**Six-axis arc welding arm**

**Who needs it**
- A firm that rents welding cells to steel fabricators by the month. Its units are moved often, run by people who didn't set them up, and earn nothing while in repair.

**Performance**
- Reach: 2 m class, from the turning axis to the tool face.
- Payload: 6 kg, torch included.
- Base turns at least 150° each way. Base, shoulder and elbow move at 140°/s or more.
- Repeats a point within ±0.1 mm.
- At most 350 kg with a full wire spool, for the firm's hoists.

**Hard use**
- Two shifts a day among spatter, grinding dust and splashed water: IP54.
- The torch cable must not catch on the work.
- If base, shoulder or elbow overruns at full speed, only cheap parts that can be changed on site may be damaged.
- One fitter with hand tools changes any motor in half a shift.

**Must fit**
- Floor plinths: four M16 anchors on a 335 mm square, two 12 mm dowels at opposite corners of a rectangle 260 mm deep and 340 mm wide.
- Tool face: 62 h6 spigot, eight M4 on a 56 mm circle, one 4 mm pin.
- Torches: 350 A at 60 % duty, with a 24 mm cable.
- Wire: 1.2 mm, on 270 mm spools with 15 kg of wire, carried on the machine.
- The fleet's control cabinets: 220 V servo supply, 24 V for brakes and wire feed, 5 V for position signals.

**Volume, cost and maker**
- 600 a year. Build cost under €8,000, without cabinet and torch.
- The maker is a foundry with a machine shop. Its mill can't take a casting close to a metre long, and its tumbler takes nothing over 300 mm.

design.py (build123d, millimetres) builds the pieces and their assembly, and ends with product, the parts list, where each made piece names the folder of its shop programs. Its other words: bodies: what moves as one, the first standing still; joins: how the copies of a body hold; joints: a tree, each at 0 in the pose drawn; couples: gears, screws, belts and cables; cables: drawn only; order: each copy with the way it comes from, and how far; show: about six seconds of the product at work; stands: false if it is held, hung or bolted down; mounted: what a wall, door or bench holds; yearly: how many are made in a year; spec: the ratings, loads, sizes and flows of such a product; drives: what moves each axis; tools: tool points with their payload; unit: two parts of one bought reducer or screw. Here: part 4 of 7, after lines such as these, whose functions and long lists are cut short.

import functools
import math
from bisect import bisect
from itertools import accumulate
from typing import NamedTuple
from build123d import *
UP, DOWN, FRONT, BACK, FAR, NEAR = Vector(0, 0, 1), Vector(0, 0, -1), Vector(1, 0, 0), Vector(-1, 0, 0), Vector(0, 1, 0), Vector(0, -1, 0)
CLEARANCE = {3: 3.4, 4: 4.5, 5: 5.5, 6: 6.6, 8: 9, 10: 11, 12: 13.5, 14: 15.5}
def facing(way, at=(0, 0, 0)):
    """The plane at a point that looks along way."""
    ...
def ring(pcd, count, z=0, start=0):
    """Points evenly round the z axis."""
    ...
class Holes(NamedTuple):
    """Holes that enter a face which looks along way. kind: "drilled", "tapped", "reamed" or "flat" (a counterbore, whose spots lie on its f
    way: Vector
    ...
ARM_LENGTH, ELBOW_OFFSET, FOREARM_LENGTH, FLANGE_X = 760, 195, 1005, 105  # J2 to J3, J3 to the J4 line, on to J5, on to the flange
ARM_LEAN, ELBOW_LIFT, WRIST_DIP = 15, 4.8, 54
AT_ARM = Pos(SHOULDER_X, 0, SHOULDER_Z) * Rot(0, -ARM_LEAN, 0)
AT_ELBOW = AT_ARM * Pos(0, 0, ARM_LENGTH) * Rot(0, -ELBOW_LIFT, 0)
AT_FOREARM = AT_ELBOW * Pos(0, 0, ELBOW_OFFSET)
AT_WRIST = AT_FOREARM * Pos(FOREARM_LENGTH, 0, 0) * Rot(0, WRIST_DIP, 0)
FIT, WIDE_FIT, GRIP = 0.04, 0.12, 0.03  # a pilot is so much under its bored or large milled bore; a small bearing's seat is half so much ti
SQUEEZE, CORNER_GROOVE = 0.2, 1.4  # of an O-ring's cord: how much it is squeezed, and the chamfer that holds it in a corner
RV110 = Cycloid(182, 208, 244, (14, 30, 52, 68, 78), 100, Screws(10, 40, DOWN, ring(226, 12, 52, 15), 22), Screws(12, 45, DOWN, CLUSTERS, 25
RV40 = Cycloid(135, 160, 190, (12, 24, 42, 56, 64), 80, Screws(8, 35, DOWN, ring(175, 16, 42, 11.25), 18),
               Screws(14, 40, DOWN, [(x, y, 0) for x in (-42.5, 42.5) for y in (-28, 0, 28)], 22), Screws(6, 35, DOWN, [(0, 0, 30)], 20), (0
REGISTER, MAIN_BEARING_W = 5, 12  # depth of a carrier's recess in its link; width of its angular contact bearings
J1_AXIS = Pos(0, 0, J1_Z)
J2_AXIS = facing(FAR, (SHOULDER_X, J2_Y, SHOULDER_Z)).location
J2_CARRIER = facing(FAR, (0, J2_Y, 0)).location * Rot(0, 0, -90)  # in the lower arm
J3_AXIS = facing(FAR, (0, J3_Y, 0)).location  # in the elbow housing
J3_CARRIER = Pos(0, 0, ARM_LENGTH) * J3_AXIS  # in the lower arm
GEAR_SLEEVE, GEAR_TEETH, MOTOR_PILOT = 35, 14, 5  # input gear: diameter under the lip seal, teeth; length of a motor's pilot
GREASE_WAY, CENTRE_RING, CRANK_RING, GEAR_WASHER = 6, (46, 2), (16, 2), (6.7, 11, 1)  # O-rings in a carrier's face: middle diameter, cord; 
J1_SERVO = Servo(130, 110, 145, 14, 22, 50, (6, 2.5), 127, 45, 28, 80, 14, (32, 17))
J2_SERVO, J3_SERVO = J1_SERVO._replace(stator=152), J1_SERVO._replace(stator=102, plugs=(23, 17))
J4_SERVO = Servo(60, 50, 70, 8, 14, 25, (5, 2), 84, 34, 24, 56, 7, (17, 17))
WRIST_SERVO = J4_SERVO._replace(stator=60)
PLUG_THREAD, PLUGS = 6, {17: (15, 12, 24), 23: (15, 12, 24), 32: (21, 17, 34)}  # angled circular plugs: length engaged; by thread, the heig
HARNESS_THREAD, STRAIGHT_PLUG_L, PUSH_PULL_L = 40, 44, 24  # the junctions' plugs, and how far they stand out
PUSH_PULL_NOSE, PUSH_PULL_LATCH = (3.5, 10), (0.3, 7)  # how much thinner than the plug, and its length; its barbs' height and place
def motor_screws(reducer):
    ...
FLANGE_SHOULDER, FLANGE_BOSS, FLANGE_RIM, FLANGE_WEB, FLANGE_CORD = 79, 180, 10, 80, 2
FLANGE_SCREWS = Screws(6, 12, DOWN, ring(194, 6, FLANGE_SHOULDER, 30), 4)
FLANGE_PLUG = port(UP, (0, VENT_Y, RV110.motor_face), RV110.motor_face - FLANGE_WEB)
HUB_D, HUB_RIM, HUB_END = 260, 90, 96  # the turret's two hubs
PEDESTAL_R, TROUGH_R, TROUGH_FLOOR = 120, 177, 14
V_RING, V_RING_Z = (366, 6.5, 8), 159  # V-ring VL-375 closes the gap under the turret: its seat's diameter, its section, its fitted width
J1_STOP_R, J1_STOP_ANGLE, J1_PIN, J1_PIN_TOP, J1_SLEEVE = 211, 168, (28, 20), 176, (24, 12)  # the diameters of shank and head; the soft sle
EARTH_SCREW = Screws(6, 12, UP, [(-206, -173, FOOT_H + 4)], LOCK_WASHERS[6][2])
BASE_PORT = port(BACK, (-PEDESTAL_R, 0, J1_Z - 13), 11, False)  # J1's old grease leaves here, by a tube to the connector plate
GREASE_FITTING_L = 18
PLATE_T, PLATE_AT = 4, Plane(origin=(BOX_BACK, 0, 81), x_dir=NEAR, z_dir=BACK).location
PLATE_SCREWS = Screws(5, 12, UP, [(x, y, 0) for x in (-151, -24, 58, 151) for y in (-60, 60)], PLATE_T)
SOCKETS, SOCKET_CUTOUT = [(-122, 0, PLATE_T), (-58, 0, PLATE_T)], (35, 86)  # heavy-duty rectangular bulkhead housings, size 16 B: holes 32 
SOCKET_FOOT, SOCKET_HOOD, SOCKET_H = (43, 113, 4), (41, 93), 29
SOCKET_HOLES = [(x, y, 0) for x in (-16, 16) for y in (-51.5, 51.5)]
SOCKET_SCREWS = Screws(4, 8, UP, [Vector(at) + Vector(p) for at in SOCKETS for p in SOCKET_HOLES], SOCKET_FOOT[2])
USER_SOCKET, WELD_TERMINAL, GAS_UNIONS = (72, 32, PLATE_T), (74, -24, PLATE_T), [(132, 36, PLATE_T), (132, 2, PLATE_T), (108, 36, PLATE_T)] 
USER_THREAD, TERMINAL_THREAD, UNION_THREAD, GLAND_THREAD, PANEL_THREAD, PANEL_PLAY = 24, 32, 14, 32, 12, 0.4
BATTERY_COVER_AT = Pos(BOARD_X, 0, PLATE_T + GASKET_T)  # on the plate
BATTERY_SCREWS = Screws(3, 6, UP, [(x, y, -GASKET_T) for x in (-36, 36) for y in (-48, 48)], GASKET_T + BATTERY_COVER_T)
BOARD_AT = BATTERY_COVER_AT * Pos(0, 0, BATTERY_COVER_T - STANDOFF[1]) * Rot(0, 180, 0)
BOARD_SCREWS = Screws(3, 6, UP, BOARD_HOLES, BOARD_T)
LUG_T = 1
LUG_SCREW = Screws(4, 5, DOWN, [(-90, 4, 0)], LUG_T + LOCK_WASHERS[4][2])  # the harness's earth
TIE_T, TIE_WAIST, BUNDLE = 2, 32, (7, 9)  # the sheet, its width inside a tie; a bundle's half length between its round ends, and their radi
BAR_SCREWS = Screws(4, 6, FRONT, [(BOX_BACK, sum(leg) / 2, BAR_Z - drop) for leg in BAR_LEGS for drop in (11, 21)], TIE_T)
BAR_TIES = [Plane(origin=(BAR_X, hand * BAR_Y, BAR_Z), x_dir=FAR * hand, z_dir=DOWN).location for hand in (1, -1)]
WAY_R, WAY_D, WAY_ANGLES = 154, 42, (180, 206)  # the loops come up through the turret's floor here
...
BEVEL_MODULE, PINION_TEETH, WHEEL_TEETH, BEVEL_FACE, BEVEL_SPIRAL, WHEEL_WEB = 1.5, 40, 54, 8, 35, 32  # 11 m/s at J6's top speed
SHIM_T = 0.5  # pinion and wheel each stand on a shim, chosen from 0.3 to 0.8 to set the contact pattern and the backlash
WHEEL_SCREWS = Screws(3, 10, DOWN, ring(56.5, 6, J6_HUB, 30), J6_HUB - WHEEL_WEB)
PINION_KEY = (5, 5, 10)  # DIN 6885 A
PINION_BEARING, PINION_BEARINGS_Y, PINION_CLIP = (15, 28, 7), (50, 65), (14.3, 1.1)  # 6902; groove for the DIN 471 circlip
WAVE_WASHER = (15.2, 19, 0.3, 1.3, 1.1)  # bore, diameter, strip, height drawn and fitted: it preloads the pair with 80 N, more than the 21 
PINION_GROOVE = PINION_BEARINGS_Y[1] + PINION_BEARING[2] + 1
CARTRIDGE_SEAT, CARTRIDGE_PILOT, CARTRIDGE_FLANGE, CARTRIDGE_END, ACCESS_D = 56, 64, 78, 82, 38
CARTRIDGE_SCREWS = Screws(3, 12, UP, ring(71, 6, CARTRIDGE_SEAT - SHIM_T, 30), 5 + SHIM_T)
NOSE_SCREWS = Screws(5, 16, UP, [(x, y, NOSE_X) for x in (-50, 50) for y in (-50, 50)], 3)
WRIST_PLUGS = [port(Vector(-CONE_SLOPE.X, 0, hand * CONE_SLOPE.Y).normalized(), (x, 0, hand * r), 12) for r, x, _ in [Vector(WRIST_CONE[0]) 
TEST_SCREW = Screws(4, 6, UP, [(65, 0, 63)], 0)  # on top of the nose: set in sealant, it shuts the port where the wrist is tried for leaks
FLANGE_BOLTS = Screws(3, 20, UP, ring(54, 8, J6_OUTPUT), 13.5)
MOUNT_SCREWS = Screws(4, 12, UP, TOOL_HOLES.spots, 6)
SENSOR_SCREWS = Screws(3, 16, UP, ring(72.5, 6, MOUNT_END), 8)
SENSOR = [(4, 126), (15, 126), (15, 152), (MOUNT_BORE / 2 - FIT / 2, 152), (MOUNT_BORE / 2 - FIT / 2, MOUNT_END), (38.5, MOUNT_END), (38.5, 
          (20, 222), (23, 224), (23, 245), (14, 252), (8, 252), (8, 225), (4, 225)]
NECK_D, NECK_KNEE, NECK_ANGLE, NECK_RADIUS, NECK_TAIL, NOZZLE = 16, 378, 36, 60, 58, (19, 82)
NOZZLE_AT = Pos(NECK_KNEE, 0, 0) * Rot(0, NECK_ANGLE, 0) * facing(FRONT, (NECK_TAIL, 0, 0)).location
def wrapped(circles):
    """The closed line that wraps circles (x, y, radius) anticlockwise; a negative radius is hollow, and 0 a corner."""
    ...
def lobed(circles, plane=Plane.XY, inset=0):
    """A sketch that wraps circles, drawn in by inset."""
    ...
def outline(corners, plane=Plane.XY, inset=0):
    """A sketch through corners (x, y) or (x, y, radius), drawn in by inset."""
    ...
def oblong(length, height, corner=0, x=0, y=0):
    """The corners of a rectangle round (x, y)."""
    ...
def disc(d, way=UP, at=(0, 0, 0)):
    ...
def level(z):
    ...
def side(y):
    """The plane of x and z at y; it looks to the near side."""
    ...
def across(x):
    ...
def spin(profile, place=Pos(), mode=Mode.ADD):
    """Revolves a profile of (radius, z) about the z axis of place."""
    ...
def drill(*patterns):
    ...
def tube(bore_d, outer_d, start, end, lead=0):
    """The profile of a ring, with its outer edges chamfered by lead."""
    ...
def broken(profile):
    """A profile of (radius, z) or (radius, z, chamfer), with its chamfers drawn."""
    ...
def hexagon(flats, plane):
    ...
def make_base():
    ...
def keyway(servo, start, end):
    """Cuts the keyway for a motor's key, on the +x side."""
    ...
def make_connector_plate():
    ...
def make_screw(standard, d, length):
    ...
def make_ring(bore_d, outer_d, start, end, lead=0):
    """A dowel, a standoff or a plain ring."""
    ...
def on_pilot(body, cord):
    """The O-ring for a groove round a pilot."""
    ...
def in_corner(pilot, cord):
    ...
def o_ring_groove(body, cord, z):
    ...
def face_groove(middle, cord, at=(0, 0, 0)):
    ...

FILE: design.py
def make_wave_washer():
    bore_d, outer_d, strip, high, _ = WAVE_WASHER
    crest, r = high - strip, (bore_d + outer_d) / 4
    with BuildPart() as washer:
        with BuildSketch(across(0)):
            with BuildLine():
                for lift in (0, strip):
                    Spline([(y, lift + z) for y, z in ((-r, crest), (0, 0), (r, crest))], tangents=[(1, 0), (1, 0)])
                for hand in (-1, 1):
                    Polyline((hand * r, crest), (hand * outer_d, crest), (hand * outer_d, high), (hand * r, high))
            make_face()
        extrude(amount=outer_d, both=True)
        spin(tube(bore_d, outer_d, -1, high + 1), mode=Mode.INTERSECT)
    return washer.part


def make_v_ring():
    r, wide, high = V_RING[0] / 2, *V_RING[1:]
    with BuildPart() as seal:
        spin([(r - 0.2, 0), (r + 3, 0), (r + wide, 3.5), (r + 2, 4.5), (r + wide, high - 0.8), (r + wide - 0.6, high + 0.3), (r - 0.2, 5.5)])
    return seal.part


def make_entry_grommet(d, high, wall, lines):
    """A cup whose top, on z = 0, is pierced for lines of (diameter, x, y)."""
    with BuildPart() as grommet:
        spin([(0, 0), (d / 2 + 0.2, 0), (d / 2 + 0.2, -high), (d / 2 - wall, -high), (d / 2 - wall, -3), (0, -3)])
        drill(*[Holes(UP, [(x, y, 0)], size, 3) for size, x, y in lines])
    return grommet.part


def make_trunk_grommet():
    return make_entry_grommet(WAY_D, 12, 1.5, WAY_LINES[0])


def make_supply_grommet():
    return make_entry_grommet(WAY_D, 12, 1.5, WAY_LINES[1])


def chain_run(n, radii, start, end, low, high):
    """A level length of a chain between two angles."""
    with BuildPart() as run:
        revolve(Rot(0, 0, min(CHAIN_HANDS[n] * start, CHAIN_HANDS[n] * end)) * outline(tube(2 * radii[0], 2 * radii[1], low, high), Plane.XZ), Axis.Z, end - start)
    return run.part


def chain_loop(n, radii, half):
    """Both runs and the bend of a chain's outside, or of one of its chambers."""
    hand, turn = CHAIN_HANDS[n], CHAIN_TURNS[n]
    with BuildPart() as loop:
        with BuildSketch(Plane(origin=(0, 0, CHAIN_LOW + CHAIN_BEND), z_dir=FRONT.rotate(Axis.Z, hand * turn))):
            Circle(CHAIN_BEND + half)
            Circle(CHAIN_BEND - half, mode=Mode.SUBTRACT)
        extrude(amount=TROUGH_R)
        add(chain_run(n, radii, turn - 60, turn, 0, RIM_Z), mode=Mode.INTERSECT)
        add([chain_run(n, radii, turn, end, z - half, z + half) for z, end in ((CHAIN_LOW, CHAIN_MOUTH), (CHAIN_HIGH, CHAIN_WAYS[n] - CHAIN_HEAD[1]))])
    return loop.part


def chain_threads(n):
    return CHAIN_HEAD_SCREWS._replace(spots=CHAIN_HEAD_SCREWS.spots[2 * n:2 * n + 2]).tapped(RIM_Z - CHAIN_HIGH - CHAIN_H / 2)

@functools.cache
def make_cable_chain(n, upper):
    """The fixed or the moving part, with its end bracket. The links and their pins aren't drawn"""
    with BuildPart() as chain:
        add(chain_loop(n, CHAIN_RADII, CHAIN_H / 2))
        add([chain_loop(n, (r - width / 2, r + width / 2), CHAIN_H / 2 - CHAIN_WALL) for r, width in CHAIN_CHAMBERS[n]], mode=Mode.SUBTRACT)
        split(bisect_by=level(CHAIN_HIGH - CHAIN_H / 2), keep=Keep.TOP if upper else Keep.BOTTOM)
        if upper:
            add(chain_run(n, (HUB_D / 2 + 4, CHAIN_RADII[1]), CHAIN_WAYS[n] - CHAIN_HEAD[0], CHAIN_WAYS[n] - CHAIN_HEAD[2], CHAIN_HIGH + CHAIN_H / 2, RIM_Z))
        else:
            add(chain_run(n, CHAIN_RADII, CHAIN_MOUTH, CHAIN_TONGUE, TROUGH_FLOOR, TROUGH_FLOOR + CHAIN_WALL))
        drill(chain_threads(n) if upper else CHAIN_FOOT_SCREWS.clear())
    return chain.part


def make_sealing_cap():
    with BuildPart() as cap:
        spin(broken([(0, 4.5), (ACCESS_D / 2 - 2, 4.5), (ACCESS_D / 2 - 2, 0), (ACCESS_D / 2, 0, 0.5), (ACCESS_D / 2, 6, 0.5), (0, 6)]))
    return cap.part


def make_grommet():
    bore_d, groove, rim = GROMMET
    with BuildPart() as grommet:
        spin([(bore_d / 2, -2), (groove / 2 + 1.5, -2, 1), (groove / 2 + 1.5, 0), (groove / 2, 0), (groove / 2, LEAD_PLATE[1]), (rim / 2, LEAD_PLATE[1]), (rim / 2, LEAD_PLATE[1] + 3, 2), (0, LEAD_PLATE[1] + 3),
              (0, LEAD_PLATE[1]), (bore_d / 2, LEAD_PLATE[1])])
        drill(*[Holes(UP, [(x, y, LEAD_PLATE[1] + 3)], d, 3) for d, x, y in GROMMET_LINES])
    return grommet.part


def make_harness_grommet():
    """Its two lips lie on either side of the side box's wall."""
    r = EXIT_D / 2
    with BuildPart() as grommet:
        spin([(HARNESS_D / 2, -SIDE_BOX_WALL - 3), (r - 0.5, -SIDE_BOX_WALL - 3), (r + 1.5, -SIDE_BOX_WALL - 1), (r + 1.5, -SIDE_BOX_WALL), (r, -SIDE_BOX_WALL), (r, 0), (r + 3, 0), (r + 3, 2.5, 1), (HARNESS_D / 2, 2.5)])
    return grommet.part


def make_belt(teeth, centres, driven):
    """It runs round the driven pulley at the origin and the motor's at -x, with a tooth at its +x end."""
    big, small = (n * BELT_PITCH / math.tau for n in (driven, PULLEY_TEETH))
    pitch_line = wrapped([(0, 0, big), (-centres, 0, small)])
    first = pitch_line.edges()[0].length / 2
    points = []
    for k in range(teeth):
        for along, depth in [(-a, b) for a, b in BELT_TOOTH] + BELT_TOOTH[::-1]:
            at = ((first + along) / pitch_line.length + k / teeth) % 1
            points.append(pitch_line @ at + (pitch_line % at).rotate(Axis.Z, 90) * (BELT_LAND - FIT + depth))
    with BuildPart() as belt:
        extrude(Face(wrapped([(0, 0, big + BELT_BACK), (-centres, 0, small + BELT_BACK)]), [Wire.make_polygon(points)]), BELT_W, dir=UP)
    return belt.part


# ---- Servo motors

def motor_section(servo, z):
    """The square frame at z, relieved at the corners for the screws."""
    with BuildSketch(level(z)) as frame:
        Rectangle(servo.frame, servo.frame)
        with GridLocations(0.9 * servo.frame, 0.9 * servo.frame, 2, 2):
            Circle(0.14 * servo.frame, mode=Mode.SUBTRACT)
    return frame.sketch


def motor_holes(servo):
    if servo == WRIST_SERVO:
        return Holes(DOWN, ring(servo.pcd, 4, 0, 45), WRIST_MOTOR_SCREWS.d, servo.flange, "tapped")
    return Holes(DOWN, ring(servo.pcd, 4, 0, 45), CLEARANCE[8 if servo.frame > 100 else 5], servo.flange)


def motor_sockets(servo):
    """The mouths of the power and the encoder socket."""
    return [facing(FRONT, (servo.frame / 2 + servo.socket, 0, servo.stator + servo.brake / 2)).location * Rot(0, 0, 180),
            facing(FRONT, (servo.cap / 2 + servo.socket, 0, servo.stator + servo.brake + servo.encoder / 2)).location * Rot(0, 0, 180)]


def add_socket(servo, which):
    mouth, thread = motor_sockets(servo)[which], servo.plugs[which]
    spin([(0, -servo.socket - 5), (thread / 2, -servo.socket - 5), (thread / 2, 0), (thread / 2 - 2, 0), (thread / 2 - 2, -4), (0, -4)], mouth)
    if servo.socket > PLUG_THREAD + 2:
        extrude(mouth * outline(oblong(thread + 6, thread + 6, 3), level(-PLUG_THREAD - 1)), -servo.socket)


def add_key(servo, start, end):
    width, height = servo.key
    extrude(outline(oblong(width - FIT / 2, end - start, width / 2 - FIT, 0, (start + end) / 2), across(0)), servo.shaft / 2 + height)


def drum(servo):
    """The rotor's magnets: radius, from, to."""
    return 0.27 * servo.frame, servo.flange + 10, servo.stator - 12


@functools.cache
def make_stator(servo):
    r, start, end = drum(servo)
    with BuildPart() as stator:
        with BuildSketch():
            Rectangle(servo.frame, servo.frame)
            Circle(0.57 * servo.pcd, mode=Mode.INTERSECT)
        extrude(amount=servo.flange)
        extrude(motor_section(servo, servo.flange), servo.stator - servo.flange)
        with BuildSketch(level(start)):
            with PolarLocations(servo.frame / 2, 4):
                with GridLocations(0, 0.13 * servo.frame, 1, 4):
                    Rectangle(0.04 * servo.frame, 0.05 * servo.frame)  # cooling ribs
        extrude(amount=end - start, mode=Mode.SUBTRACT)
        spin(broken([(0, 0), (0, -MOTOR_PILOT * servo.shaft / J1_SERVO.shaft), ((servo.pilot - FIT) / 2, -MOTOR_PILOT * servo.shaft / J1_SERVO.shaft, 0.5), ((servo.pilot - FIT) / 2, 0)]))
        spin([(0, -10), (servo.shaft / 2 + 0.02, -10), (servo.shaft / 2 + 0.02, start - 0.05), (r + 0.5, start - 0.05), (r + 0.5, end + 0.05), (servo.shaft / 2 + 0.02, end + 0.05), (servo.shaft / 2 + 0.02, servo.stator), (0, servo.stator)],
             mode=Mode.SUBTRACT)
        drill(motor_holes(servo))
    return stator.part


def shaft_hole(servo):
    return Holes(DOWN, [(0, 0, -servo.shaft_length)], 6, 16, "tapped", False)


@functools.cache
def make_rotor(servo):
    (r, start, end), shaft, disc_z = drum(servo), servo.shaft / 2 - 0.01, servo.stator + servo.brake / 2
    with BuildPart() as rotor:
        spin(broken([(0, -servo.shaft_length), (shaft, -servo.shaft_length, 0.5), (shaft, start), (r, start), (r, end), (shaft, end), (shaft, disc_z), (r, disc_z), (r, disc_z + 4), (shaft, disc_z + 4),
                     (shaft, servo.stator + servo.brake), (4, servo.stator + servo.brake), (4, servo.stator + servo.brake + 10), (0, servo.stator + servo.brake + 10)]))  # with the brake's disc
        add_key(servo, 1 - servo.shaft_length, -MOTOR_PILOT - 3)
        if servo.frame > 100:
            drill(shaft_hole(servo))
    return rotor.part


@functools.cache
def make_brake(servo):
    r, disc_z, shaft = drum(servo)[0] + 1, servo.stator + servo.brake / 2, servo.shaft / 2 + 0.5
    with BuildPart() as brake:
        extrude(motor_section(servo, servo.stator), servo.brake)
        chamfer(faces().sort_by(Axis.Z)[-1].edges(), servo.frame / 50)
        spin([(0, servo.stator), (shaft, servo.stator), (shaft, disc_z - 0.2), (r, disc_z - 0.2), (r, disc_z + 4.2), (shaft, disc_z + 4.2), (shaft, servo.stator + servo.brake), (0, servo.stator + servo.brake)], mode=Mode.SUBTRACT)
        add_socket(servo, 0)
    return brake.part


@functools.cache
def make_encoder(servo):
    start = servo.stator + servo.brake
    with BuildPart() as encoder:
        spin([(4.5, start), (servo.cap / 2, start), (servo.cap / 2, start + servo.encoder, 3), (0, start + servo.encoder), (0, start + 11), (4.5, start + 11)])
        if servo.frame > 100:  # its foot, and the screws in it
            extrude(disc(0.86 * servo.frame, UP, (0, 0, start)), 2.5)
            extrude(disc(9, UP, (0, 0, start)), 2.5, mode=Mode.SUBTRACT)
            with Locations(*ring(0.75 * servo.frame, 4, start + 4, 45)):
                Cylinder(3.5, 3)
        add_socket(servo, 1)
    return encoder.part


@functools.cache
def make_plug(thread):
    """The socket's mouth is at z = 0; the lead leaves along +x."""
    r, (top, barrel, reach) = thread / 2, PLUGS[thread]
    with BuildPart() as plug:
        spin([(r, -PLUG_THREAD), (r + 2, -PLUG_THREAD), (r + 2, 1), (r, 1), (r, top, 4), (0, top), (0, 0), (r, 0)])
        spin([(0, 0), (barrel / 2, 0), (barrel / 2, reach - 6), (barrel / 2 - 1.5, reach), (0, reach)], facing(FRONT, (0, 0, top / 2)).location)
    return plug.part


# ---- Reducers

def main_bearings(reducer):
    return [reducer.steps[0] + 4, reducer.steps[3] - 4 - MAIN_BEARING_W]


def o_ring_z(reducer):
    return reducer.steps[2] + 8


@functools.cache
def make_cycloid_case(reducer):
    (start, flange, seat, end, _), r, body, (first, second) = reducer.steps, reducer.carrier / 2, (reducer.body - FIT) / 2, main_bearings(reducer)
    with BuildPart() as case:
        spin(broken([(r + 0.1, start), (body, start, 1), (body, flange), (reducer.flange / 2, flange, 1), (reducer.flange / 2, seat, 1), (body, seat), (body, end, 1), (r + 5, end), (r + 5, second), (r - 3, second),
                     (r - 3, first + MAIN_BEARING_W), (r + 5, first + MAIN_BEARING_W), (r + 5, first), (r + 0.1, first)]))
        o_ring_groove(reducer.body, 3, o_ring_z(reducer))
        drill(reducer.case_screws.clear())
    return case.part


@functools.cache
def make_cycloid_carrier(reducer):
    (first, second), r = main_bearings(reducer), (reducer.carrier - FIT) / 2
    with BuildPart() as carrier:
        spin(broken([(GEAR_SLEEVE / 2 + 1, 0), (r, 0, 1), (r, first - 0.05), (r - 8, first - 0.05), (r - 8, second + MAIN_BEARING_W + 0.05), (r - 3, second + MAIN_BEARING_W + 0.05), (r - 3, reducer.steps[3]),
                     (r - 13, reducer.steps[3]), (r - 13, reducer.steps[4], 1), (GEAR_SLEEVE / 2 + 1, reducer.steps[4], 1)]))
        face_groove(*CENTRE_RING)
        face_groove(*CRANK_RING, reducer.crank)
        drill(reducer.carrier_screws.tapped(), Holes(DOWN, [reducer.crank], GREASE_WAY, reducer.steps[4]))
    return carrier.part


def make_main_bearing(reducer):
    return make_ring(reducer.carrier - 16 + FIT / 2, reducer.carrier + 10, 0, MAIN_BEARING_W, 0.5)


@functools.cache
def make_input_gear(reducer):
    screw, top = reducer.gear_screw, reducer.motor_face - MOTOR_PILOT - 1
    shaft_end = reducer.motor_face - J1_SERVO.shaft_length
    with BuildPart() as gear:
        spin(broken([(0, shaft_end - screw.grip), (14, shaft_end - screw.grip, 1), (14, shaft_end - 4), (GEAR_SLEEVE / 2, shaft_end - 4, 1.5), (GEAR_SLEEVE / 2, top), (J1_SERVO.shaft / 2, top, 0.5), (J1_SERVO.shaft / 2, shaft_end), (0, shaft_end)]))
        with BuildSketch(level(shaft_end - screw.grip)):
            with PolarLocations(14, GEAR_TEETH):
                Trapezoid(4.6, 7.6, 76, rotation=90)
        extrude(amount=14, mode=Mode.SUBTRACT)
        keyway(J1_SERVO, shaft_end, top)
        drill(screw.clear())
    return gear.part


WAVE_HOLES = {(4, "case"): [J4_CASE_SCREWS.clear(), DRUM_SCREWS.tapped()], (4, "output"): [J4_OUTPUT_SCREWS.tapped()], (4, "input"): [J4_PULLEY_SCREWS.tapped()],
              (5, "case"): [J5_CASE_SCREWS.clear()], (5, "output"): [J5_OUTPUT_SCREWS.tapped()],
              (6, "case"): [J6_CASE_SCREWS.clear(), J6_CASE_SCREWS.sunk(7.5, 5)], (6, "output"): [FLANGE_BOLTS.tapped()], (6, "input"): [WHEEL_SCREWS.tapped()]}
WAVE_O_RINGS = {4: (J4_BODY, 1.5, 152), 5: (J5_BODY, 1.5, 67)}
J6_RING = (92.5, 1.5)  # in the case's rear face, inside its screws: middle diameter, cord


def make_wave_part(joint, part):
    """The case with the circular spline, the crossed roller bearing, the output with the flexible spline, or the input with the wave generator."""
    with BuildPart() as piece:
        spin({4: J4_PARTS, 5: J5_PARTS, 6: J6_PARTS}[joint][part])
        drill(*WAVE_HOLES.get((joint, part), []))
        if (joint, part) == (6, "case"):
            face_groove(*J6_RING, (0, 0, J6_SHOULDER))
        elif part == "case":
            o_ring_groove(*WAVE_O_RINGS[joint])
        if (joint, part) == (5, "input"):
            add_key(WRIST_SERVO, PULLEY_Y + 0.5, PULLEY_Y + PULLEY_W - 0.5)
    return piece.part


def bevel_rim(teeth, mate):
    """Corners of a bevel gear's rim, with the cones' apex at the origin: inner root, inner tip, outer tip, outer root."""
    pitch = Vector(teeth, mate) * BEVEL_MODULE / 2
    out, inner = Vector(mate, -teeth).normalized() * BEVEL_MODULE, 1 - BEVEL_FACE / pitch.length
    return [tuple(p)[:2] for p in ((pitch - out * 2) * inner, (pitch + out) * inner, pitch + out, pitch - out * 2)]


def cut_bevel_teeth(teeth, mate, start, hand):
    """Spiral teeth, with the involute of the back cone, 20 degrees and 0.15 of backlash."""
    pitch, out = Vector(teeth, 0, mate) * BEVEL_MODULE / 2, Vector(mate, 0, -teeth).normalized()
    virtual, pressure = pitch.X / out.X, math.radians(20)
    flank = []
    for height in (-1.25, -0.5, 0.3, 1.2):
        r = virtual + height * BEVEL_MODULE
        angle = math.acos(min(1, virtual * math.cos(pressure) / r))
        half = r * ((math.pi * BEVEL_MODULE / 2 + 0.075) / (2 * virtual) - math.tan(pressure) + pressure + math.tan(angle) - angle)
        flank.append(pitch + out * height * BEVEL_MODULE + FAR * half)
    gap = flank + [Vector(p.X, -p.Y, p.Z) for p in flank[::-1]]
    twist = hand * math.tan(math.radians(BEVEL_SPIRAL)) * pitch.length / pitch.X
    with PolarLocations(0, teeth, start):
        add(Solid.make_loft([Wire.make_polygon([(p * k).rotate(Axis.Z, math.degrees(twist * math.log(k))) for p in gap]) for k in (0.8, 0.92, 1.04)]), mode=Mode.SUBTRACT)


def make_pinion_key():
    width, height, length = PINION_KEY
    with BuildPart() as key:
        extrude(outline(oblong(width - FIT / 2, length, width / 2 - FIT, 0, PULLEY_Y + PULLEY_W / 2), across(WRIST_SERVO.shaft / 2 + WRIST_SERVO.key[1])), -height)
    return key.part


def make_bevel_pinion():
    rim, r, (groove, slot) = bevel_rim(PINION_TEETH, WHEEL_TEETH), PINION_BEARING[0] / 2, PINION_CLIP
    with BuildPart() as pinion:
        spin(broken([(0, rim[0][1]), *rim, (rim[3][0], 45), (9.5, 45), (9.5, PINION_BEARINGS_Y[0]), (r, PINION_BEARINGS_Y[0]), (r, PINION_GROOVE), (groove / 2, PINION_GROOVE),
                     (groove / 2, PINION_GROOVE + slot), (r, PINION_GROOVE + slot), (r, PULLEY_Y), (WRIST_SERVO.shaft / 2 - 0.01, PULLEY_Y), (WRIST_SERVO.shaft / 2 - 0.01, PULLEY_Y + PULLEY_W, 0.5), (0, PULLEY_Y + PULLEY_W)]))
        cut_bevel_teeth(PINION_TEETH, WHEEL_TEETH, 180 / PINION_TEETH, 1)
        add(make_pinion_key(), mode=Mode.SUBTRACT)
    return pinion.part


def make_bevel_wheel():
    rim, (bore_r, _), (hub, _) = bevel_rim(WHEEL_TEETH, PINION_TEETH), *J6_PARTS["input"][:2]
    with BuildPart() as wheel:
        spin([(bore_r, WHEEL_WEB), (hub - 0.5, WHEEL_WEB), (hub - 0.5, rim[0][1]), *rim, (rim[3][0], J6_HUB + 2), (hub + FIT / 2, J6_HUB + 2), (hub + FIT / 2, J6_HUB - SHIM_T), (bore_r, J6_HUB - SHIM_T)])
        cut_bevel_teeth(WHEEL_TEETH, PINION_TEETH, 0, -1)
        drill(WHEEL_SCREWS.clear())
    return wheel.part


# ---- Connectors; the panel's outer face is at z = 0

@functools.cache
def make_socket_housing():
    with BuildPart() as housing:
        extrude(outline(oblong(*SOCKET_FOOT[:2], 4)), SOCKET_FOOT[2])
        extrude(outline(oblong(*SOCKET_HOOD, 5)), SOCKET_H)
        for end in (-1, 1):  # the locking levers
            extrude(outline([(end * 18, 10, 4), (end * 34, 10, 4), (end * 46, 42, 3), (end * 36, 42, 3)], across(0)), SOCKET_HOOD[0] / 2 + 2, both=True)
        extrude(outline(oblong(SOCKET_HOOD[0], 2 * SOCKET_HOOD[1]), level(SOCKET_H)), 9, mode=Mode.SUBTRACT)
        extrude(outline(oblong(*SOCKET_CUTOUT, 2)), SOCKET_H, mode=Mode.SUBTRACT)
        drill(Holes(DOWN, SOCKET_HOLES, CLEARANCE[4], SOCKET_FOOT[2]))
    return housing.part


def make_signal_housing():
    return make_socket_housing()


def make_socket_insert():
    """Motor power: pins, in three modules of four large ones and one of seventeen small ones."""
    pin = (Align.CENTER, Align.CENTER, Align.MIN)
    with BuildPart() as insert:
        extrude(outline(oblong(*SOCKET_CUTOUT, 2)), SOCKET_H - 12)
        with Locations(*[(0, y, SOCKET_H - 12) for y in (-22, -7.5, 7.5)]):
            with GridLocations(7.5, 0, 4, 1):
                Cylinder(2, 9, align=pin)
        for y, count in ((18, 6), (22, 5), (26, 6)):
            with Locations((0, y, SOCKET_H - 12)):
                with GridLocations(4.5, 0, count, 1):
                    Cylinder(0.8, 9, align=pin)
    return insert.part


def make_signal_insert():
    """Encoders: sockets, so that neither of the cabinet's plugs fits the other's place."""
    with BuildPart() as insert:
        extrude(outline(oblong(*SOCKET_CUTOUT, 2)), SOCKET_H - 12)
        extrude(outline(oblong(*SOCKET_CUTOUT, 2), inset=2.5), SOCKET_H + 2)
        with Locations(level(SOCKET_H + 2)):
            with GridLocations(6, 6, 4, 10):
                Hole(1, 12)
    return insert.part


def make_grease_fitting():
    with BuildPart() as fitting:
        spin([(3, -8), (BASE_PORT.d / 2, -8), (BASE_PORT.d / 2, 1), (6.5, 1), (6.5, GREASE_FITTING_L), (4, GREASE_FITTING_L), (4, 4), (3, 4)])
        extrude(hexagon(14, level(1)) - disc(9, UP, (0, 0, 1)), 9)
    return fitting.part


@functools.cache
def make_bulkhead(thread, flats, nose, bore_d):
    """A round panel fitting: a hexagon, a nose of (diameter, height) steps outside, and the thread that its nut goes on."""
    with BuildPart() as fitting:
        extrude(disc(thread, DOWN), PANEL_THREAD)
        extrude(hexagon(flats, level(0)), 5)
        for d, high in nose:
            spin(broken([(0, 5), (d / 2, 5), (d / 2, high, d / 16), (0, high)]))
        if bore_d:
            extrude(disc(bore_d), 60, both=True, mode=Mode.SUBTRACT)
    return fitting.part


@functools.cache
def make_lock_nut(thread, flats):
    with BuildPart() as nut:
        extrude(hexagon(flats, level(-PLATE_T)), -5)
        extrude(disc(thread), -20, mode=Mode.SUBTRACT)
    return nut.part


@functools.cache
def make_earth_lug():
    with BuildPart() as lug:
        extrude(lobed([(0, 0, 4.5), (12, 0, 2.5)]), LUG_T)
        spin(tube(2, 5, 8, 17), facing(FRONT, (0, 0, 2.6)).location)
        extrude(disc(CLEARANCE[LUG_SCREW.d]), LUG_T, mode=Mode.SUBTRACT)
    return lug.part


@functools.cache
def make_straight_plug(thread):
    """The socket's mouth is at z = 0."""
    r = thread / 2
    with BuildPart() as plug:
        spin(broken([(r, -PLUG_THREAD), (r + 2, -PLUG_THREAD, 0.5), (r + 2, 12, 0.5), (r - 1, 12), (r - 1, 30), (r - 4, 34), (r - 4, STRAIGHT_PLUG_L, 2), (0, STRAIGHT_PLUG_L), (0, 0), (r, 0)]))
    return plug.part


@functools.cache
def make_push_pull_plug(d):
    """The socket's face is at z = 0; the slit nose latches in it, and pulling the sleeve lets it go."""
    (thinner, length), (barb, at) = PUSH_PULL_NOSE, PUSH_PULL_LATCH
    r = (d - thinner) / 2
    with BuildPart() as plug:
        spin([(r - 0.5, -length), (r - 0.1, -length), (r + barb, -at - 0.5), (r + barb, -at), (r, -at), (r, 0), (d / 2, 0), (d / 2, 17), (d / 2 - 2, PUSH_PULL_L), (0, PUSH_PULL_L), (0, 0), (r - 0.5, 0)])
        for size in ((d, 1.5), (1.5, d)):
            extrude(outline(oblong(*size), level(-0.5)), -length, mode=Mode.SUBTRACT)
    return plug.part


def push_pull_socket(d, place):
    (thinner, length), (barb, at) = PUSH_PULL_NOSE, PUSH_PULL_LATCH
    r = (d - thinner + FIT) / 2
    spin([(0, -length - 0.3), (r + barb, -length - 0.3), (r + barb, FIT - at), (r, FIT - at), (r, -0.5), (r + 0.5, 0), (0, 0)], place, Mode.SUBTRACT)


def make_turret_junction():
    (x, _, hub), (width, toe, heel), foot = JUNCTION_SCREWS.spots[0], JUNCTION_FOOT, JUNCTION_SCREWS.grip
    with BuildPart() as junction:
        extrude(outline([(JUNCTION_X[a], JUNCTION_Y[b], 3) for a, b in ((0, 0), (1, 0), (1, 1), (0, 1))], level(JUNCTION_Z[0])), JUNCTION_Z[1] - JUNCTION_Z[0])
        leg = [(heel - 8, hub + 8), (heel, hub), (toe, hub), (toe, hub + foot), (heel + 1, hub + foot), (heel + 1, hub + 12), (-JUNCTION_Y[0], JUNCTION_Z[0])]
        extrude(outline(leg + [(-y, z) for y, z in leg[::-1]], across(x)), width / 2, both=True)
        for thread, mouth in JUNCTION_THREADS:
            spin([(0, -JUNCTION_STUB), (thread / 2, -JUNCTION_STUB), (thread / 2, 0), (thread / 2 - 2, 0), (thread / 2 - 2, -4), (0, -4)], mouth)
        for place in ENCODER_SOCKETS.values():
            push_pull_socket(SLIM_PLUG, place)
        drill(JUNCTION_SCREWS.clear())
    return junction.part


def make_elbow_junction():
    with BuildPart() as junction:
        extrude(outline(HATCH_BLOCK, side(HATCH_Y)), HATCH_BLOCK_T)
        for lead, place in HATCH_SOCKETS.items():
            push_pull_socket(J3_PLUG_D if lead == (3, 0) else SLIM_PLUG, place)
        drill(HATCH_BLOCK_SCREWS.clear(), HATCH_BLOCK_SCREWS.sunk(8, HATCH_BLOCK_T - HATCH_BLOCK_SCREWS.grip))
    return junction.part


@functools.cache
def make_tie(sheet, half, *bundle):
    """It goes round a sheet that lies on z = 0, and round the circles of a bundle below."""
    (width, thick), loop = TIE, [(half, sheet, 0), (-half, sheet, 0), *bundle]
    with BuildPart() as tie:
        extrude(lobed(loop, side(0), -thick), width / 2, both=True)
        extrude(lobed(loop, side(0)), width, both=True, mode=Mode.SUBTRACT)
        extrude(outline(oblong(9, width + 3, 1, 6), level(sheet)), 6)
    return tie.part


def make_harness_tie():
    return make_tie(CLAMP_T, TIE_SLOTS[1][0] - TIE_SLOT[1] / 2, (0, -HARNESS_D / 2, HARNESS_D / 2))


def make_loop_tie():
    return make_tie(TIE_T, TIE_WAIST / 2, *((way * BUNDLE[0], TIE_BRACKET_Y, BUNDLE[1]) for way in (-1, 1)))


def make_conduit_fitting():
    with BuildPart() as fitting:
        spin([(2, -14), (CONDUIT_THREAD / 2, -14), (CONDUIT_THREAD / 2, 0), (10, 0), (10, 12), (8.5, 36), (2, 36)])
        extrude(hexagon(21, level(0)), 6)
        extrude(disc(4), 6, mode=Mode.SUBTRACT)
    return fitting.part


@functools.cache
def make_entry_plug():
    with BuildPart() as plug:
        extrude(disc(SPARE_ENTRIES.d, DOWN), COVER_WALL + 1)
        extrude(hexagon(15, level(0)), 12)
    return plug.part


def make_conduit_nut():
    with BuildPart() as nut:
        extrude(hexagon(CONDUIT_NUT[0], level(0)), CONDUIT_NUT[1])
        extrude(disc(CONDUIT_THREAD), CONDUIT_NUT[1], mode=Mode.SUBTRACT)
    return nut.part


# ---- Welding outfit: bought units, drawn without their gears' teeth, springs, wire liner and gas ways

def make_spool():
    r, cheek = SPOOL_D / 2, 5
    with BuildPart() as spool:
        spin([(SPOOL_BORE / 2, 0), (r, 0, 1), (r, cheek), (COIL[0] / 2, cheek), (COIL[0] / 2, SPOOL_W - cheek), (r, SPOOL_W - cheek), (r, SPOOL_W, 1), (COIL[0] / 2 - 2, SPOOL_W), (COIL[0] / 2 - 3, SPOOL_W - 2),
              (SPOOL_CAP[0] / 2 + 3, SPOOL_W - 2), (SPOOL_CAP[0] / 2 + 2, SPOOL_W), (SPOOL_BORE / 2, SPOOL_W)])
        drill(Holes(DOWN, [(DRIVE_PIN[0], 0, 0)], 10, DRIVE_PIN[2] + 2, through=False))
    return spool.part


def make_spool_hub():
    """The spool lies against its flange at z = 0."""
    (d, recess, length), (flange, thick), (reach, pin, high), seat = SPOOL_HUB, HUB_FLANGE, DRIVE_PIN, BRAKE_SEAT - SPOOL_START
    with BuildPart() as hub:
        spin(broken([(SPINDLE_D / 2, -thick, 0.5), (flange / 2, -thick), (flange / 2, 0), (d / 2, 0), (d / 2, length, 1), (recess / 2, length), (recess / 2, seat), (SPINDLE_D / 2, seat)]))
        spin(tube(0, pin, -1, high, 1), Pos(reach, 0, 0))
    return hub.part


def make_spool_cap():
    (d, high), floor = SPOOL_CAP, SPOOL_HUB[2] - SPOOL_W + 1
    with BuildPart() as cap:
        spin(broken([(SPOOL_HUB[0] / 2, 0), (d / 2, 0, 0.5), (d / 2, high, 2), (5, high), (5, floor), (SPOOL_HUB[0] / 2, floor)]))
    return cap.part

def make_feeder_housing():
    front, floor, back = FEEDER_FACES
    foot = SHELF_Z + SHEET_T + INSULATOR_T - ELBOW_OFFSET
    shape = [(-46, -50, 24), (46, -50, 24), (0, -FEEDER_DROP, FEEDER_R)]
    with BuildPart() as housing:
        extrude(lobed(shape, side(back)), back - front)
        extrude(outline(oblong(108, 20, 0, 0, foot + 10), side(back)), back - front)
        extrude(lobed(shape, side(floor), 5), floor - front, mode=Mode.SUBTRACT)
        extrude(outline([(x - FEEDER_X, y, r) for x, y, r in FEEDER_FOOT], level(foot)), FEEDER_FOOT_T)
        for x in (-KNOB_X, KNOB_X):
            extrude(outline(oblong(20, 44, 3, x, KNOB_Z - 22), side(floor)), floor - front)
        extrude(outline(oblong(26, 8, 2), side(floor)), 14)  # the wire's middle guide
        with BuildSketch(side(back)):
            SlotArc(Edge.make_three_point_arc((-28, -60), (0, -65), (28, -60)), 5)
        extrude(amount=back - front, mode=Mode.SUBTRACT)
        spin(tube(0, INLET[0], -KNOB_X - 10 - INLET[1], -KNOB_X, 1), FOREARM_AXIS)
        extrude(disc(3, FRONT), FEEDER_R + 20, both=True, mode=Mode.SUBTRACT)
        for hand in (-1, 1):
            extrude(outline(oblong(30, 30, 0, hand * KNOB_X, KNOB_HOLES.spots[0][2] + 15), side(floor - 1)), floor - front, mode=Mode.SUBTRACT)
        for spot in ROLLS[::2]:
            spin([(0, 0), (ROLL_STUD / 2, 0), (ROLL_STUD / 2, ROLL_W + 0.1), (8, ROLL_W + 0.1), (8, ROLL_W + 4, 1), (0, ROLL_W + 4)], facing(NEAR, spot).location)
        drill(FEEDER_HOLES.at(FEEDER_AT.inverse()), FEED_MOTOR_SCREWS.clear(), KNOB_HOLES, OUTLET_HOLE, Holes(NEAR, [(0, floor, FEED_MOTOR_Z)], 10.1, back - floor),
              Holes(NEAR, [(hand * ARM_PIVOT[0], floor, ARM_PIVOT[1]) for hand in (-1, 1)], 6, 12, through=False))
    return housing.part


@functools.cache
def make_feed_roll(grooved=True):
    """A driven roll, or the plain one that presses the wire into its groove."""
    with BuildPart() as roll:
        r, wire = ROLL_D / 2 - 0.1, FEEDER_FACES[1]
        spin([(ROLL_STUD / 2 + 0.03, 0.1), (r, 0.1), *([(r, wire - 0.7), (r - 1, wire), (r, wire + 0.7)] if grooved else []), (r, ROLL_W), (ROLL_STUD / 2 + 0.03, ROLL_W)])
    return roll.part


def make_feed_shaft():
    """z runs out from the housing's floor."""
    with BuildPart() as shaft:
        spin([(0, -36), (5, -36), (5, 0.1), (FEED_GEAR_D / 2, 0.1), (FEED_GEAR_D / 2, 6), (7, 6), (7, 9, 1), (0, 9)])
    return shaft.part


@functools.cache
def make_outlet_arm():
    floor, (x, z), face, tail = FEEDER_FACES[1], ARM_PIVOT, FEEDER_FACES[1] - ROLL_W - 0.1, KNOB_Z - ARM_TAIL / 2
    with BuildPart() as arm:
        extrude(lobed([(x, z, 6), (ROLL_X, ROLL_D / 2, 8), (KNOB_X - 14, tail, ARM_TAIL / 2)], side(face)), 5)
        extrude(outline(oblong(24, ARM_TAIL, 2, KNOB_X - 3, tail), side(floor - 2)), floor - 2 - face + 5)
        extrude(disc(ROLL_STUD, FAR, (ROLL_X, face, ROLL_D / 2)), ROLL_W)
        spin([(0, -10), (3, -10), (3, 0), (5, 0), (5, floor - face), (0, floor - face)], facing(NEAR, (x, floor, z)).location)
        drill(Holes(UP, [(KNOB_X, KNOB_HOLES.spots[0][1], KNOB_Z)], CLEARANCE[KNOB_HOLES.d], ARM_TAIL))
    return arm.part


def make_inlet_arm():
    with BuildPart() as arm:
        add(make_outlet_arm())
        mirror(about=Plane.YZ, mode=Mode.REPLACE)
    return arm.part


@functools.cache
def make_pressure_knob():
    with BuildPart() as knob:
        seat = ARM_TAIL + 1
        spin([(0, -10), (KNOB_HOLES.d / 2, -10), (KNOB_HOLES.d / 2, seat), (6.5, seat), (6.5, seat + 10), (7, seat + 12), (11, seat + 54, 2), (0, seat + 54)])  # its spring is inside
    return knob.part


def make_feeder_motor():
    with BuildPart() as motor:
        spin([(0, FEEDER_FACES[2]), (50, FEEDER_FACES[2]), (50, 60, 4), (35, 60), (35, 160, 5), (0, 160)], facing(FAR, (0, 0, FEED_MOTOR_Z)).location)
        front, start, end, high = TERMINAL_BOX
        extrude(outline(oblong(front, high, 3, front / 2, FEED_MOTOR_Z), side(end)), end - start)
        drill(FEED_MOTOR_SCREWS.tapped(), Holes(NEAR, [(0, FEEDER_FACES[2], FEED_MOTOR_Z)], 10.1, 15, through=False))
    return motor.part


def make_feeder_outlet():
    d, end = OUTLET
    with BuildPart() as outlet:
        spin(broken([(2, KNOB_X + 2), (OUTLET_HOLE.d / 2, KNOB_X + 2), (OUTLET_HOLE.d / 2, KNOB_X + 10), (d / 2 - 2, KNOB_X + 10), (d / 2 - 2, 92), (d / 2, 92), (d / 2, end, 1), (2, end)]), FOREARM_AXIS)
        extrude(outline(oblong(22, 26, 3, TERMINAL_X - 4, -20), side(6)), 12)  # the welding cable's lug
        extrude(disc(9, NEAR, SENSOR_PLUG), SENSOR_PLUG[1] - 6)  # leads to the torch cable's two signal cores
        drill(VALVE_HOLE._replace(depth=9))
    return outlet.part


def make_gas_valve():
    with BuildPart() as valve:
        spin([(0, -88), (9, -88, 2), (11, -30), (8, -28), (8, -OUTLET[0] / 2), (VALVE_HOLE.d / 2, -OUTLET[0] / 2), (VALVE_HOLE.d / 2, -5), (0, -5)], Pos(VALVE_X, 0, 0))
        extrude(disc(9, NEAR, VALVE_PLUG), VALVE_PLUG[1])
    return valve.part


def make_shock_sensor():
    with BuildPart() as sensor:
        spin(SENSOR)
        drill(SENSOR_SCREWS.clear())
    return sensor.part


def make_torch_neck():
    knee = Vector(NECK_KNEE, 0, 0)
    with BuildPart() as neck:
        with BuildLine() as path:
            FilletPolyline((SENSOR[-1][1], 0, 0), knee, NOZZLE_AT.position, radius=NECK_RADIUS)
        with BuildSketch(across(SENSOR[-1][1])):
            Circle(NECK_D / 2)
            Circle(2.5, mode=Mode.SUBTRACT)
        sweep(path=path.wire())
    return neck.part


def make_nozzle():
    d, length = NOZZLE
    with BuildPart() as nozzle:
        spin([(0.7, 0), (d / 2 - 1, 0), (d / 2, 2), (d / 2, length - 22), (d / 2 - 1.5, length), (d / 2 - 3, length), (d / 2 - 2, 30), (3.5, 30), (3, length - 2), (0.7, length - 2)])  # with its contact tip
    return nozzle.part


# ---- Where the units stand

J3_AT, J4_AT, FOREARM_AT, J6_AT = AT_ELBOW * J3_AXIS, AT_ELBOW * J4_AXIS, AT_FOREARM * FOREARM_AXIS, AT_WRIST * J6_AXIS
J5_AT, PINION_AT, CARTRIDGE_AT = AT_FOREARM * J5_DRIVE, AT_FOREARM * J6_DRIVE, AT_WRIST * FAR_AXIS
WHEEL_AT = J6_AT * Rot(0, 0, (WRIST_DIP - J6_BELT_RISE) * PINION_TEETH / WHEEL_TEETH)  # in mesh with the pinion
PLATES_AT = [AT_FOREARM * place for place in MOTOR_PLACES]
MOTORS = {1: J1_AXIS * Pos(0, 0, RV110.motor_face) * Rot(0, 0, 180), 2: J2_AXIS * Pos(0, 0, RV110.motor_face) * Rot(0, 0, 180), 3: J3_AT * Pos(0, 0, RV40.motor_face),
          4: J4_AT * Pos(J4_CENTRES, 0, J4_MOTOR_X), 5: PLATES_AT[0] * Rot(180, 0, 0), 6: PLATES_AT[1] * Rot(180, 0, 0)}
SERVOS = {1: J1_SERVO, 2: J2_SERVO, 3: J3_SERVO, 4: J4_SERVO, 5: WRIST_SERVO, 6: WRIST_SERVO}
ROTORS = {1: J1_AXIS * Pos(0, 0, RV110.motor_face), 2: J2_AXIS * Pos(0, 0, RV110.motor_face), 3: MOTORS[3], 4: MOTORS[4] * Rot(0, 0, 180 / PULLEY_TEETH),  # in mesh with the belts
          5: J5_AT * Pos(-J5_CENTRES, 0, MOTOR_SEAT) * Rot(180, 0, 0), 6: PINION_AT * Pos(-J6_CENTRES, 0, MOTOR_SEAT) * Rot(180, 0, 0)}
PULLEYS = [*(ROTORS[j] * Pos(0, 0, -J4_SERVO.shaft_length) for j in (4, 5, 6)), J5_AT * Pos(0, 0, PULLEY_Y), PINION_AT * Pos(0, 0, PULLEY_Y)]
BELT_EDGE = (PULLEY_W - BELT_W) / 2
WAYS_AT = [FOREARM_AT * Pos(SHAFT_WAYS.spots[(LEAD_WAYS[0] // 45 + k) % 8]) for k in range(8)]
PLUG_TURNS = {3: -45, 5: 0, 6: 180}  # the angled plugs are set to face their leads
POWER_PLUGS, SIGNAL_PLUGS = ({j: MOTORS[j] * motor_sockets(SERVOS[j])[which] * Rot(0, 0, PLUG_TURNS.get(j, 0)) for j in MOTORS} for which in (0, 1))
LEAD_AT, FEEDER = AT_ELBOW * LEAD_PLATE_AT, AT_ELBOW * FEEDER_AT
LEAD_SOCKETS = {**{(joint, which): place for which, sockets in enumerate((POWER_SOCKETS, ENCODER_SOCKETS)) for joint, place in sockets.items()}, **{lead: AT_ELBOW * place for lead, place in HATCH_SOCKETS.items()}}
SLIM_LEADS = [lead for lead in LEAD_SOCKETS if lead[1] or lead[0] > 3]
FEED_SHAFT_AT, *ROLLS_AT = (FEEDER * facing(NEAR, spot).location for spot in [(0, FEEDER_FACES[1], FEED_MOTOR_Z), *ROLLS])
ANCHORS_AT = [AT_ARM * facing(NEAR, spot).location * Rot(0, 0, turn) for spot, turn in zip(ANCHOR_PLATES, (0, 180))] + [BOX_ANCHOR_AT]
HARNESS_TIES = [place * Pos(0, -TIE_DROP, -ANCHOR_CRANK) for place in ANCHORS_AT]
CARRIERS = [(J1_AXIS, RV110), (AT_ARM * J2_CARRIER, RV110), (AT_ARM * J3_CARRIER, RV40)]
O_RINGS = {"Large O-ring": on_pilot(RV110.body, 3), "J3 O-ring": on_pilot(RV40.body, 3), **{f"J{j} O-ring": on_pilot(*size[:2]) for j, size in WAVE_O_RINGS.items()}, "J6 O-ring": J6_RING, "Centre O-ring": CENTRE_RING, "Crank O-ring": CRANK_RING,
           "Flange O-ring": in_corner(FLANGE_BOSS, FLANGE_CORD), "Pilot O-ring": in_corner(J3_SERVO.pilot, SMALL_CORD), "Cartridge O-ring": on_pilot(CARTRIDGE_PILOT, SMALL_CORD), "Sleeve O-ring": SLEEVE_RING}
FACE_RING_Z = (0.5 - SQUEEZE) * CENTRE_RING[1]
GEAR_SCREW = RV110.gear_screw._replace(grip=RV110.gear_screw.grip + GEAR_WASHER[2])
LOOP_TIES = [*BAR_TIES, *(way * Plane(origin=(0, TIE_BRACKET_Y, TIE_Z), x_dir=FRONT, z_dir=NEAR).location for way in FLOOR_WAYS)]
BLANKING_PLUG = (0, FIXTURE_HOLES[0].d, 7.5, 9, 1.5)
BUFFERS, J1_PIN_AT = [AT_ELBOW * facing(NEAR, p).location for p in STOP_SPOTS], Pos(-J1_STOP_R, 0, 0)
PLUG_HOLES = [FLANGE_PLUG.at(J1_AXIS), FLANGE_PLUG.at(J2_AXIS), *(holes.at(AT_ARM) for holes in ARM_PLUGS), J3_PLUG.at(AT_ELBOW), NECK_PLUG.at(AT_ELBOW), *(holes.at(AT_WRIST) for holes in WRIST_PLUGS)]
USER_AT, TERMINAL_AT, GLAND = PLATE_AT * Pos(USER_SOCKET), PLATE_AT * Pos(WELD_TERMINAL), facing(NEAR, GLAND_AT).location
UNIONS = [*(PLATE_AT * Pos(p) for p in GAS_UNIONS), facing(NEAR, TURRET_UNION).location]
GUARD_AT, SPOOL_AT, CONDUIT_AT = SPOOL_AXIS * Pos(0, 0, -SPACER[2]), SPOOL_AXIS * Pos(0, 0, SPOOL_START), Pos(CONDUIT_HOLE.spots[0])
LUGS = [PLATE_AT * facing(DOWN, LUG_SCREW.spots[0]).location * Rot(0, 0, -90), facing(NEAR, TURRET_EARTH.spots[0]).location * Rot(0, 0, 180), AT_ELBOW * facing(NEAR, ELBOW_EARTH.spots[0]).location * Rot(0, 0, -70),
        ANCHORS_AT[0] * Pos(0, 0, CLAMP_T) * Rot(0, 0, -45)]
USER_FITTING, TERMINAL_FITTING = (USER_THREAD, 30, ((26, 20),), 0), (TERMINAL_THREAD, 38, ((34, 18), (22, 44)), 0)
UNION_FITTING, GLAND_FITTING = (UNION_THREAD, 17, ((15, 16),), 8), (GLAND_THREAD, 36, ((34, 18), (28, 26)), WELD_CABLE)

# Each set of screws: the body that it is on, and the set in place. Those of the reducers are class 12.9, the others 8.8, and J3's stops are tightened to 25 N m only; the earth screws have serrated washers, the spool's screws a nylon patch, and all others medium thread locker
FASTENERS = {
    "Earth screw": ("base", EARTH_SCREW),
    "Connector plate screw": ("base", PLATE_SCREWS.at(PLATE_AT)),
    "Socket screw": ("base", SOCKET_SCREWS.at(PLATE_AT)),
    "Earth lug screw": ("base", LUG_SCREW.at(PLATE_AT)),
    "Tie bar screw": ("base", BAR_SCREWS),
    "Battery cover screw": ("base", BATTERY_SCREWS.at(PLATE_AT * BATTERY_COVER_AT)),
    "Board screw": ("base", BOARD_SCREWS.at(PLATE_AT * BOARD_AT)),
    "J1 carrier screw": ("base", RV110.carrier_screws.at(J1_AXIS)),
    "Chain foot screw": ("base", CHAIN_FOOT_SCREWS),
    "Chain head screw": ("turret", CHAIN_HEAD_SCREWS),
    "J1 case screw": ("turret", RV110.case_screws.at(J1_AXIS)),
    "J1 flange screw": ("turret", FLANGE_SCREWS.at(J1_AXIS)),
    "J1 motor screw": ("turret", motor_screws(RV110).at(J1_AXIS)),
    "J1 gear screw": ("J1 rotor", GEAR_SCREW.at(J1_AXIS)),
    "J2 case screw": ("turret", RV110.case_screws.at(J2_AXIS)),
    "J2 flange screw": ("turret", FLANGE_SCREWS.at(J2_AXIS)),
    "J2 motor screw": ("turret", motor_screws(RV110).at(J2_AXIS)),
    "J2 gear screw": ("J2 rotor", GEAR_SCREW.at(J2_AXIS)),
    "Box anchor screw": ("turret", BOX_ANCHOR_SCREWS),
    "Side plate screw": ("turret", SIDE_PLATE_SCREWS),
    "Tie bracket screw": ("turret", TIE_BRACKET_SCREWS._replace(spots=[p for way in FLOOR_WAYS for p in TIE_BRACKET_SCREWS.at(way).spots])),
    "Turret earth screw": ("turret", TURRET_EARTH),
    "Lid screw": ("turret", LID_SCREWS),
    "Turret junction screw": ("turret", JUNCTION_SCREWS),
    "Spool bracket screw": ("turret", BRACKET_SCREWS),
    "Spindle screw": ("turret", SPINDLE_SCREWS.at(SPOOL_AXIS)),
    "Spool cap screw": ("turret", CAP_SCREW.at(SPOOL_AXIS)),
    "J2 carrier screw": ("lower arm", RV110.carrier_screws.at(AT_ARM * J2_CARRIER)),
    "J3 carrier screw": ("lower arm", RV40.carrier_screws.at(AT_ARM * J3_CARRIER)),
    "Clamp screw": ("lower arm", CLAMP_SCREWS.at(AT_ARM)),
    "Crush cup screw": ("lower arm", CUP_SCREW.at(AT_ARM * CUPS_AT[0])),
    "Rear cup screw": ("lower arm", CUP_SCREW.at(AT_ARM * CUPS_AT[1])),
    "Arm earth screw": ("lower arm", ARM_EARTH.at(AT_ARM)),
    "J3 case screw": ("elbow", RV40.case_screws.at(J3_AT)),
    "J3 motor screw": ("elbow", motor_screws(RV40).at(J3_AT)),
    "J3 gear screw": ("J3 rotor", RV40.gear_screw.at(J3_AT)),
    "J3 buffer screw": ("elbow", J3_STOPS.at(AT_ELBOW)),
    "J4 case screw": ("elbow", J4_CASE_SCREWS.at(J4_AT)),
    "Drum screw": ("elbow", DRUM_SCREWS.at(J4_AT)),
    "J4 motor screw": ("elbow", J4_MOTOR_SCREWS.at(J4_AT)),
    "J4 pulley screw": ("J4 input", J4_PULLEY_SCREWS.at(J4_AT)),
    "Belt cover screw": ("elbow", BELT_COVER_SCREWS.at(J4_AT)),
    "Sleeve screw": ("elbow", SLEEVE_SCREWS.at(J4_AT)),
    "Harness cover screw": ("elbow", HARNESS_COVER_SCREWS.at(AT_ELBOW)),
    "Elbow junction screw": ("elbow", HATCH_BLOCK_SCREWS.at(AT_ELBOW)),
    "Elbow earth screw": ("elbow", ELBOW_EARTH.at(AT_ELBOW)),
    "Lead plate screw": ("elbow", LEAD_PLATE_SCREWS.at(LEAD_AT)),
    "Feeder bracket screw": ("elbow", FEEDER_BRACKET_SCREWS.at(AT_ELBOW)),
    "Feeder screw": ("elbow", FEEDER_SCREWS.at(AT_ELBOW)),
    "Feeder motor screw": ("elbow", FEED_MOTOR_SCREWS.at(FEEDER)),
    "J4 output screw": ("forearm", J4_OUTPUT_SCREWS.at(FOREARM_AT)),
    "Extension screw": ("forearm", EXTENSION_SCREWS.at(FOREARM_AT)),
    "Forearm screw": ("forearm", FOREARM_SCREWS.at(AT_FOREARM)),
    "Near window screw": ("forearm", WINDOW_SCREWS.at(AT_FOREARM * WINDOWS[0])),
    "Far window screw": ("forearm", WINDOW_SCREWS.at(AT_FOREARM * WINDOWS[1])),
    "Near cover screw": ("forearm", LONG_COVER_SCREWS[0].at(AT_FOREARM)),
    "Far cover screw": ("forearm", LONG_COVER_SCREWS[1].at(AT_FOREARM)),
    "Under guard screw": ("forearm", UNDER_SCREWS.at(AT_FOREARM)),
    "J5 motor screw": ("forearm", WRIST_MOTOR_SCREWS.at(PLATES_AT[0])),
    "J6 motor screw": ("forearm", WRIST_MOTOR_SCREWS.at(PLATES_AT[1])),
    "J5 plate screw": ("forearm", MOTOR_PLATE_SCREWS.at(PLATES_AT[0])),
    "J6 plate screw": ("forearm", MOTOR_PLATE_SCREWS.at(PLATES_AT[1])),
    "J5 case screw": ("forearm", J5_CASE_SCREWS.at(J5_AT)),
    "J5 output screw": ("wrist", J5_OUTPUT_SCREWS.at(AT_WRIST * NEAR_AXIS)),
    "Cartridge screw": ("wrist", CARTRIDGE_SCREWS.at(CARTRIDGE_AT)),
    "J6 case screw": ("wrist", J6_CASE_SCREWS.at(J6_AT)),
    "Nose screw": ("wrist", NOSE_SCREWS.at(J6_AT)),
    "Test screw": ("wrist", TEST_SCREW.at(AT_WRIST)),
    "Bevel wheel screw": ("J6 input", WHEEL_SCREWS.at(WHEEL_AT)),
    "Tool flange screw": ("flange", FLANGE_BOLTS.at(J6_AT)),
    "Mount screw": ("flange", MOUNT_SCREWS.at(J6_AT)),
    "Sensor screw": ("flange", SENSOR_SCREWS.at(J6_AT)),
}


def fitted(name):
    screws = FASTENERS[name][1]
    return [facing(screws.way, seat).location * make_screw(screws.standard, screws.d, screws.length) for seat in screws.seats()]


def up(z):
    return Pos(0, 0, z)


FLIP = Rot(180, 0, 0)

if __name__ == "__main__":
    assembly = Compound(children=[
        Pos() * make_base(),  # Base-1
        PLATE_AT * make_connector_plate(),  # Connector plate-1
        PLATE_AT * Pos(SOCKETS[0]) * make_socket_housing(),  # Socket housing-1
        PLATE_AT * Pos(SOCKETS[0]) * make_socket_insert(),  # Socket insert-1
        PLATE_AT * Pos(SOCKETS[1]) * make_signal_housing(),  # Signal housing-1
        PLATE_AT * Pos(SOCKETS[1]) * make_signal_insert(),  # Signal insert-1
        USER_AT * make_bulkhead(*USER_FITTING),  # User socket-1
        USER_AT * make_lock_nut(*USER_FITTING[:2]),  # User socket nut-1
        TERMINAL_AT * make_bulkhead(*TERMINAL_FITTING),  # Welding terminal-1

        *[place * make_lock_nut(*GLAND_FITTING[:2]) for place in (TERMINAL_AT, GLAND)],  # Lock nut
        *[place * make_bulkhead(*UNION_FITTING) for place in UNIONS],  # Gas union
        *[place * make_lock_nut(*UNION_FITTING[:2]) for place in UNIONS],  # Union nut
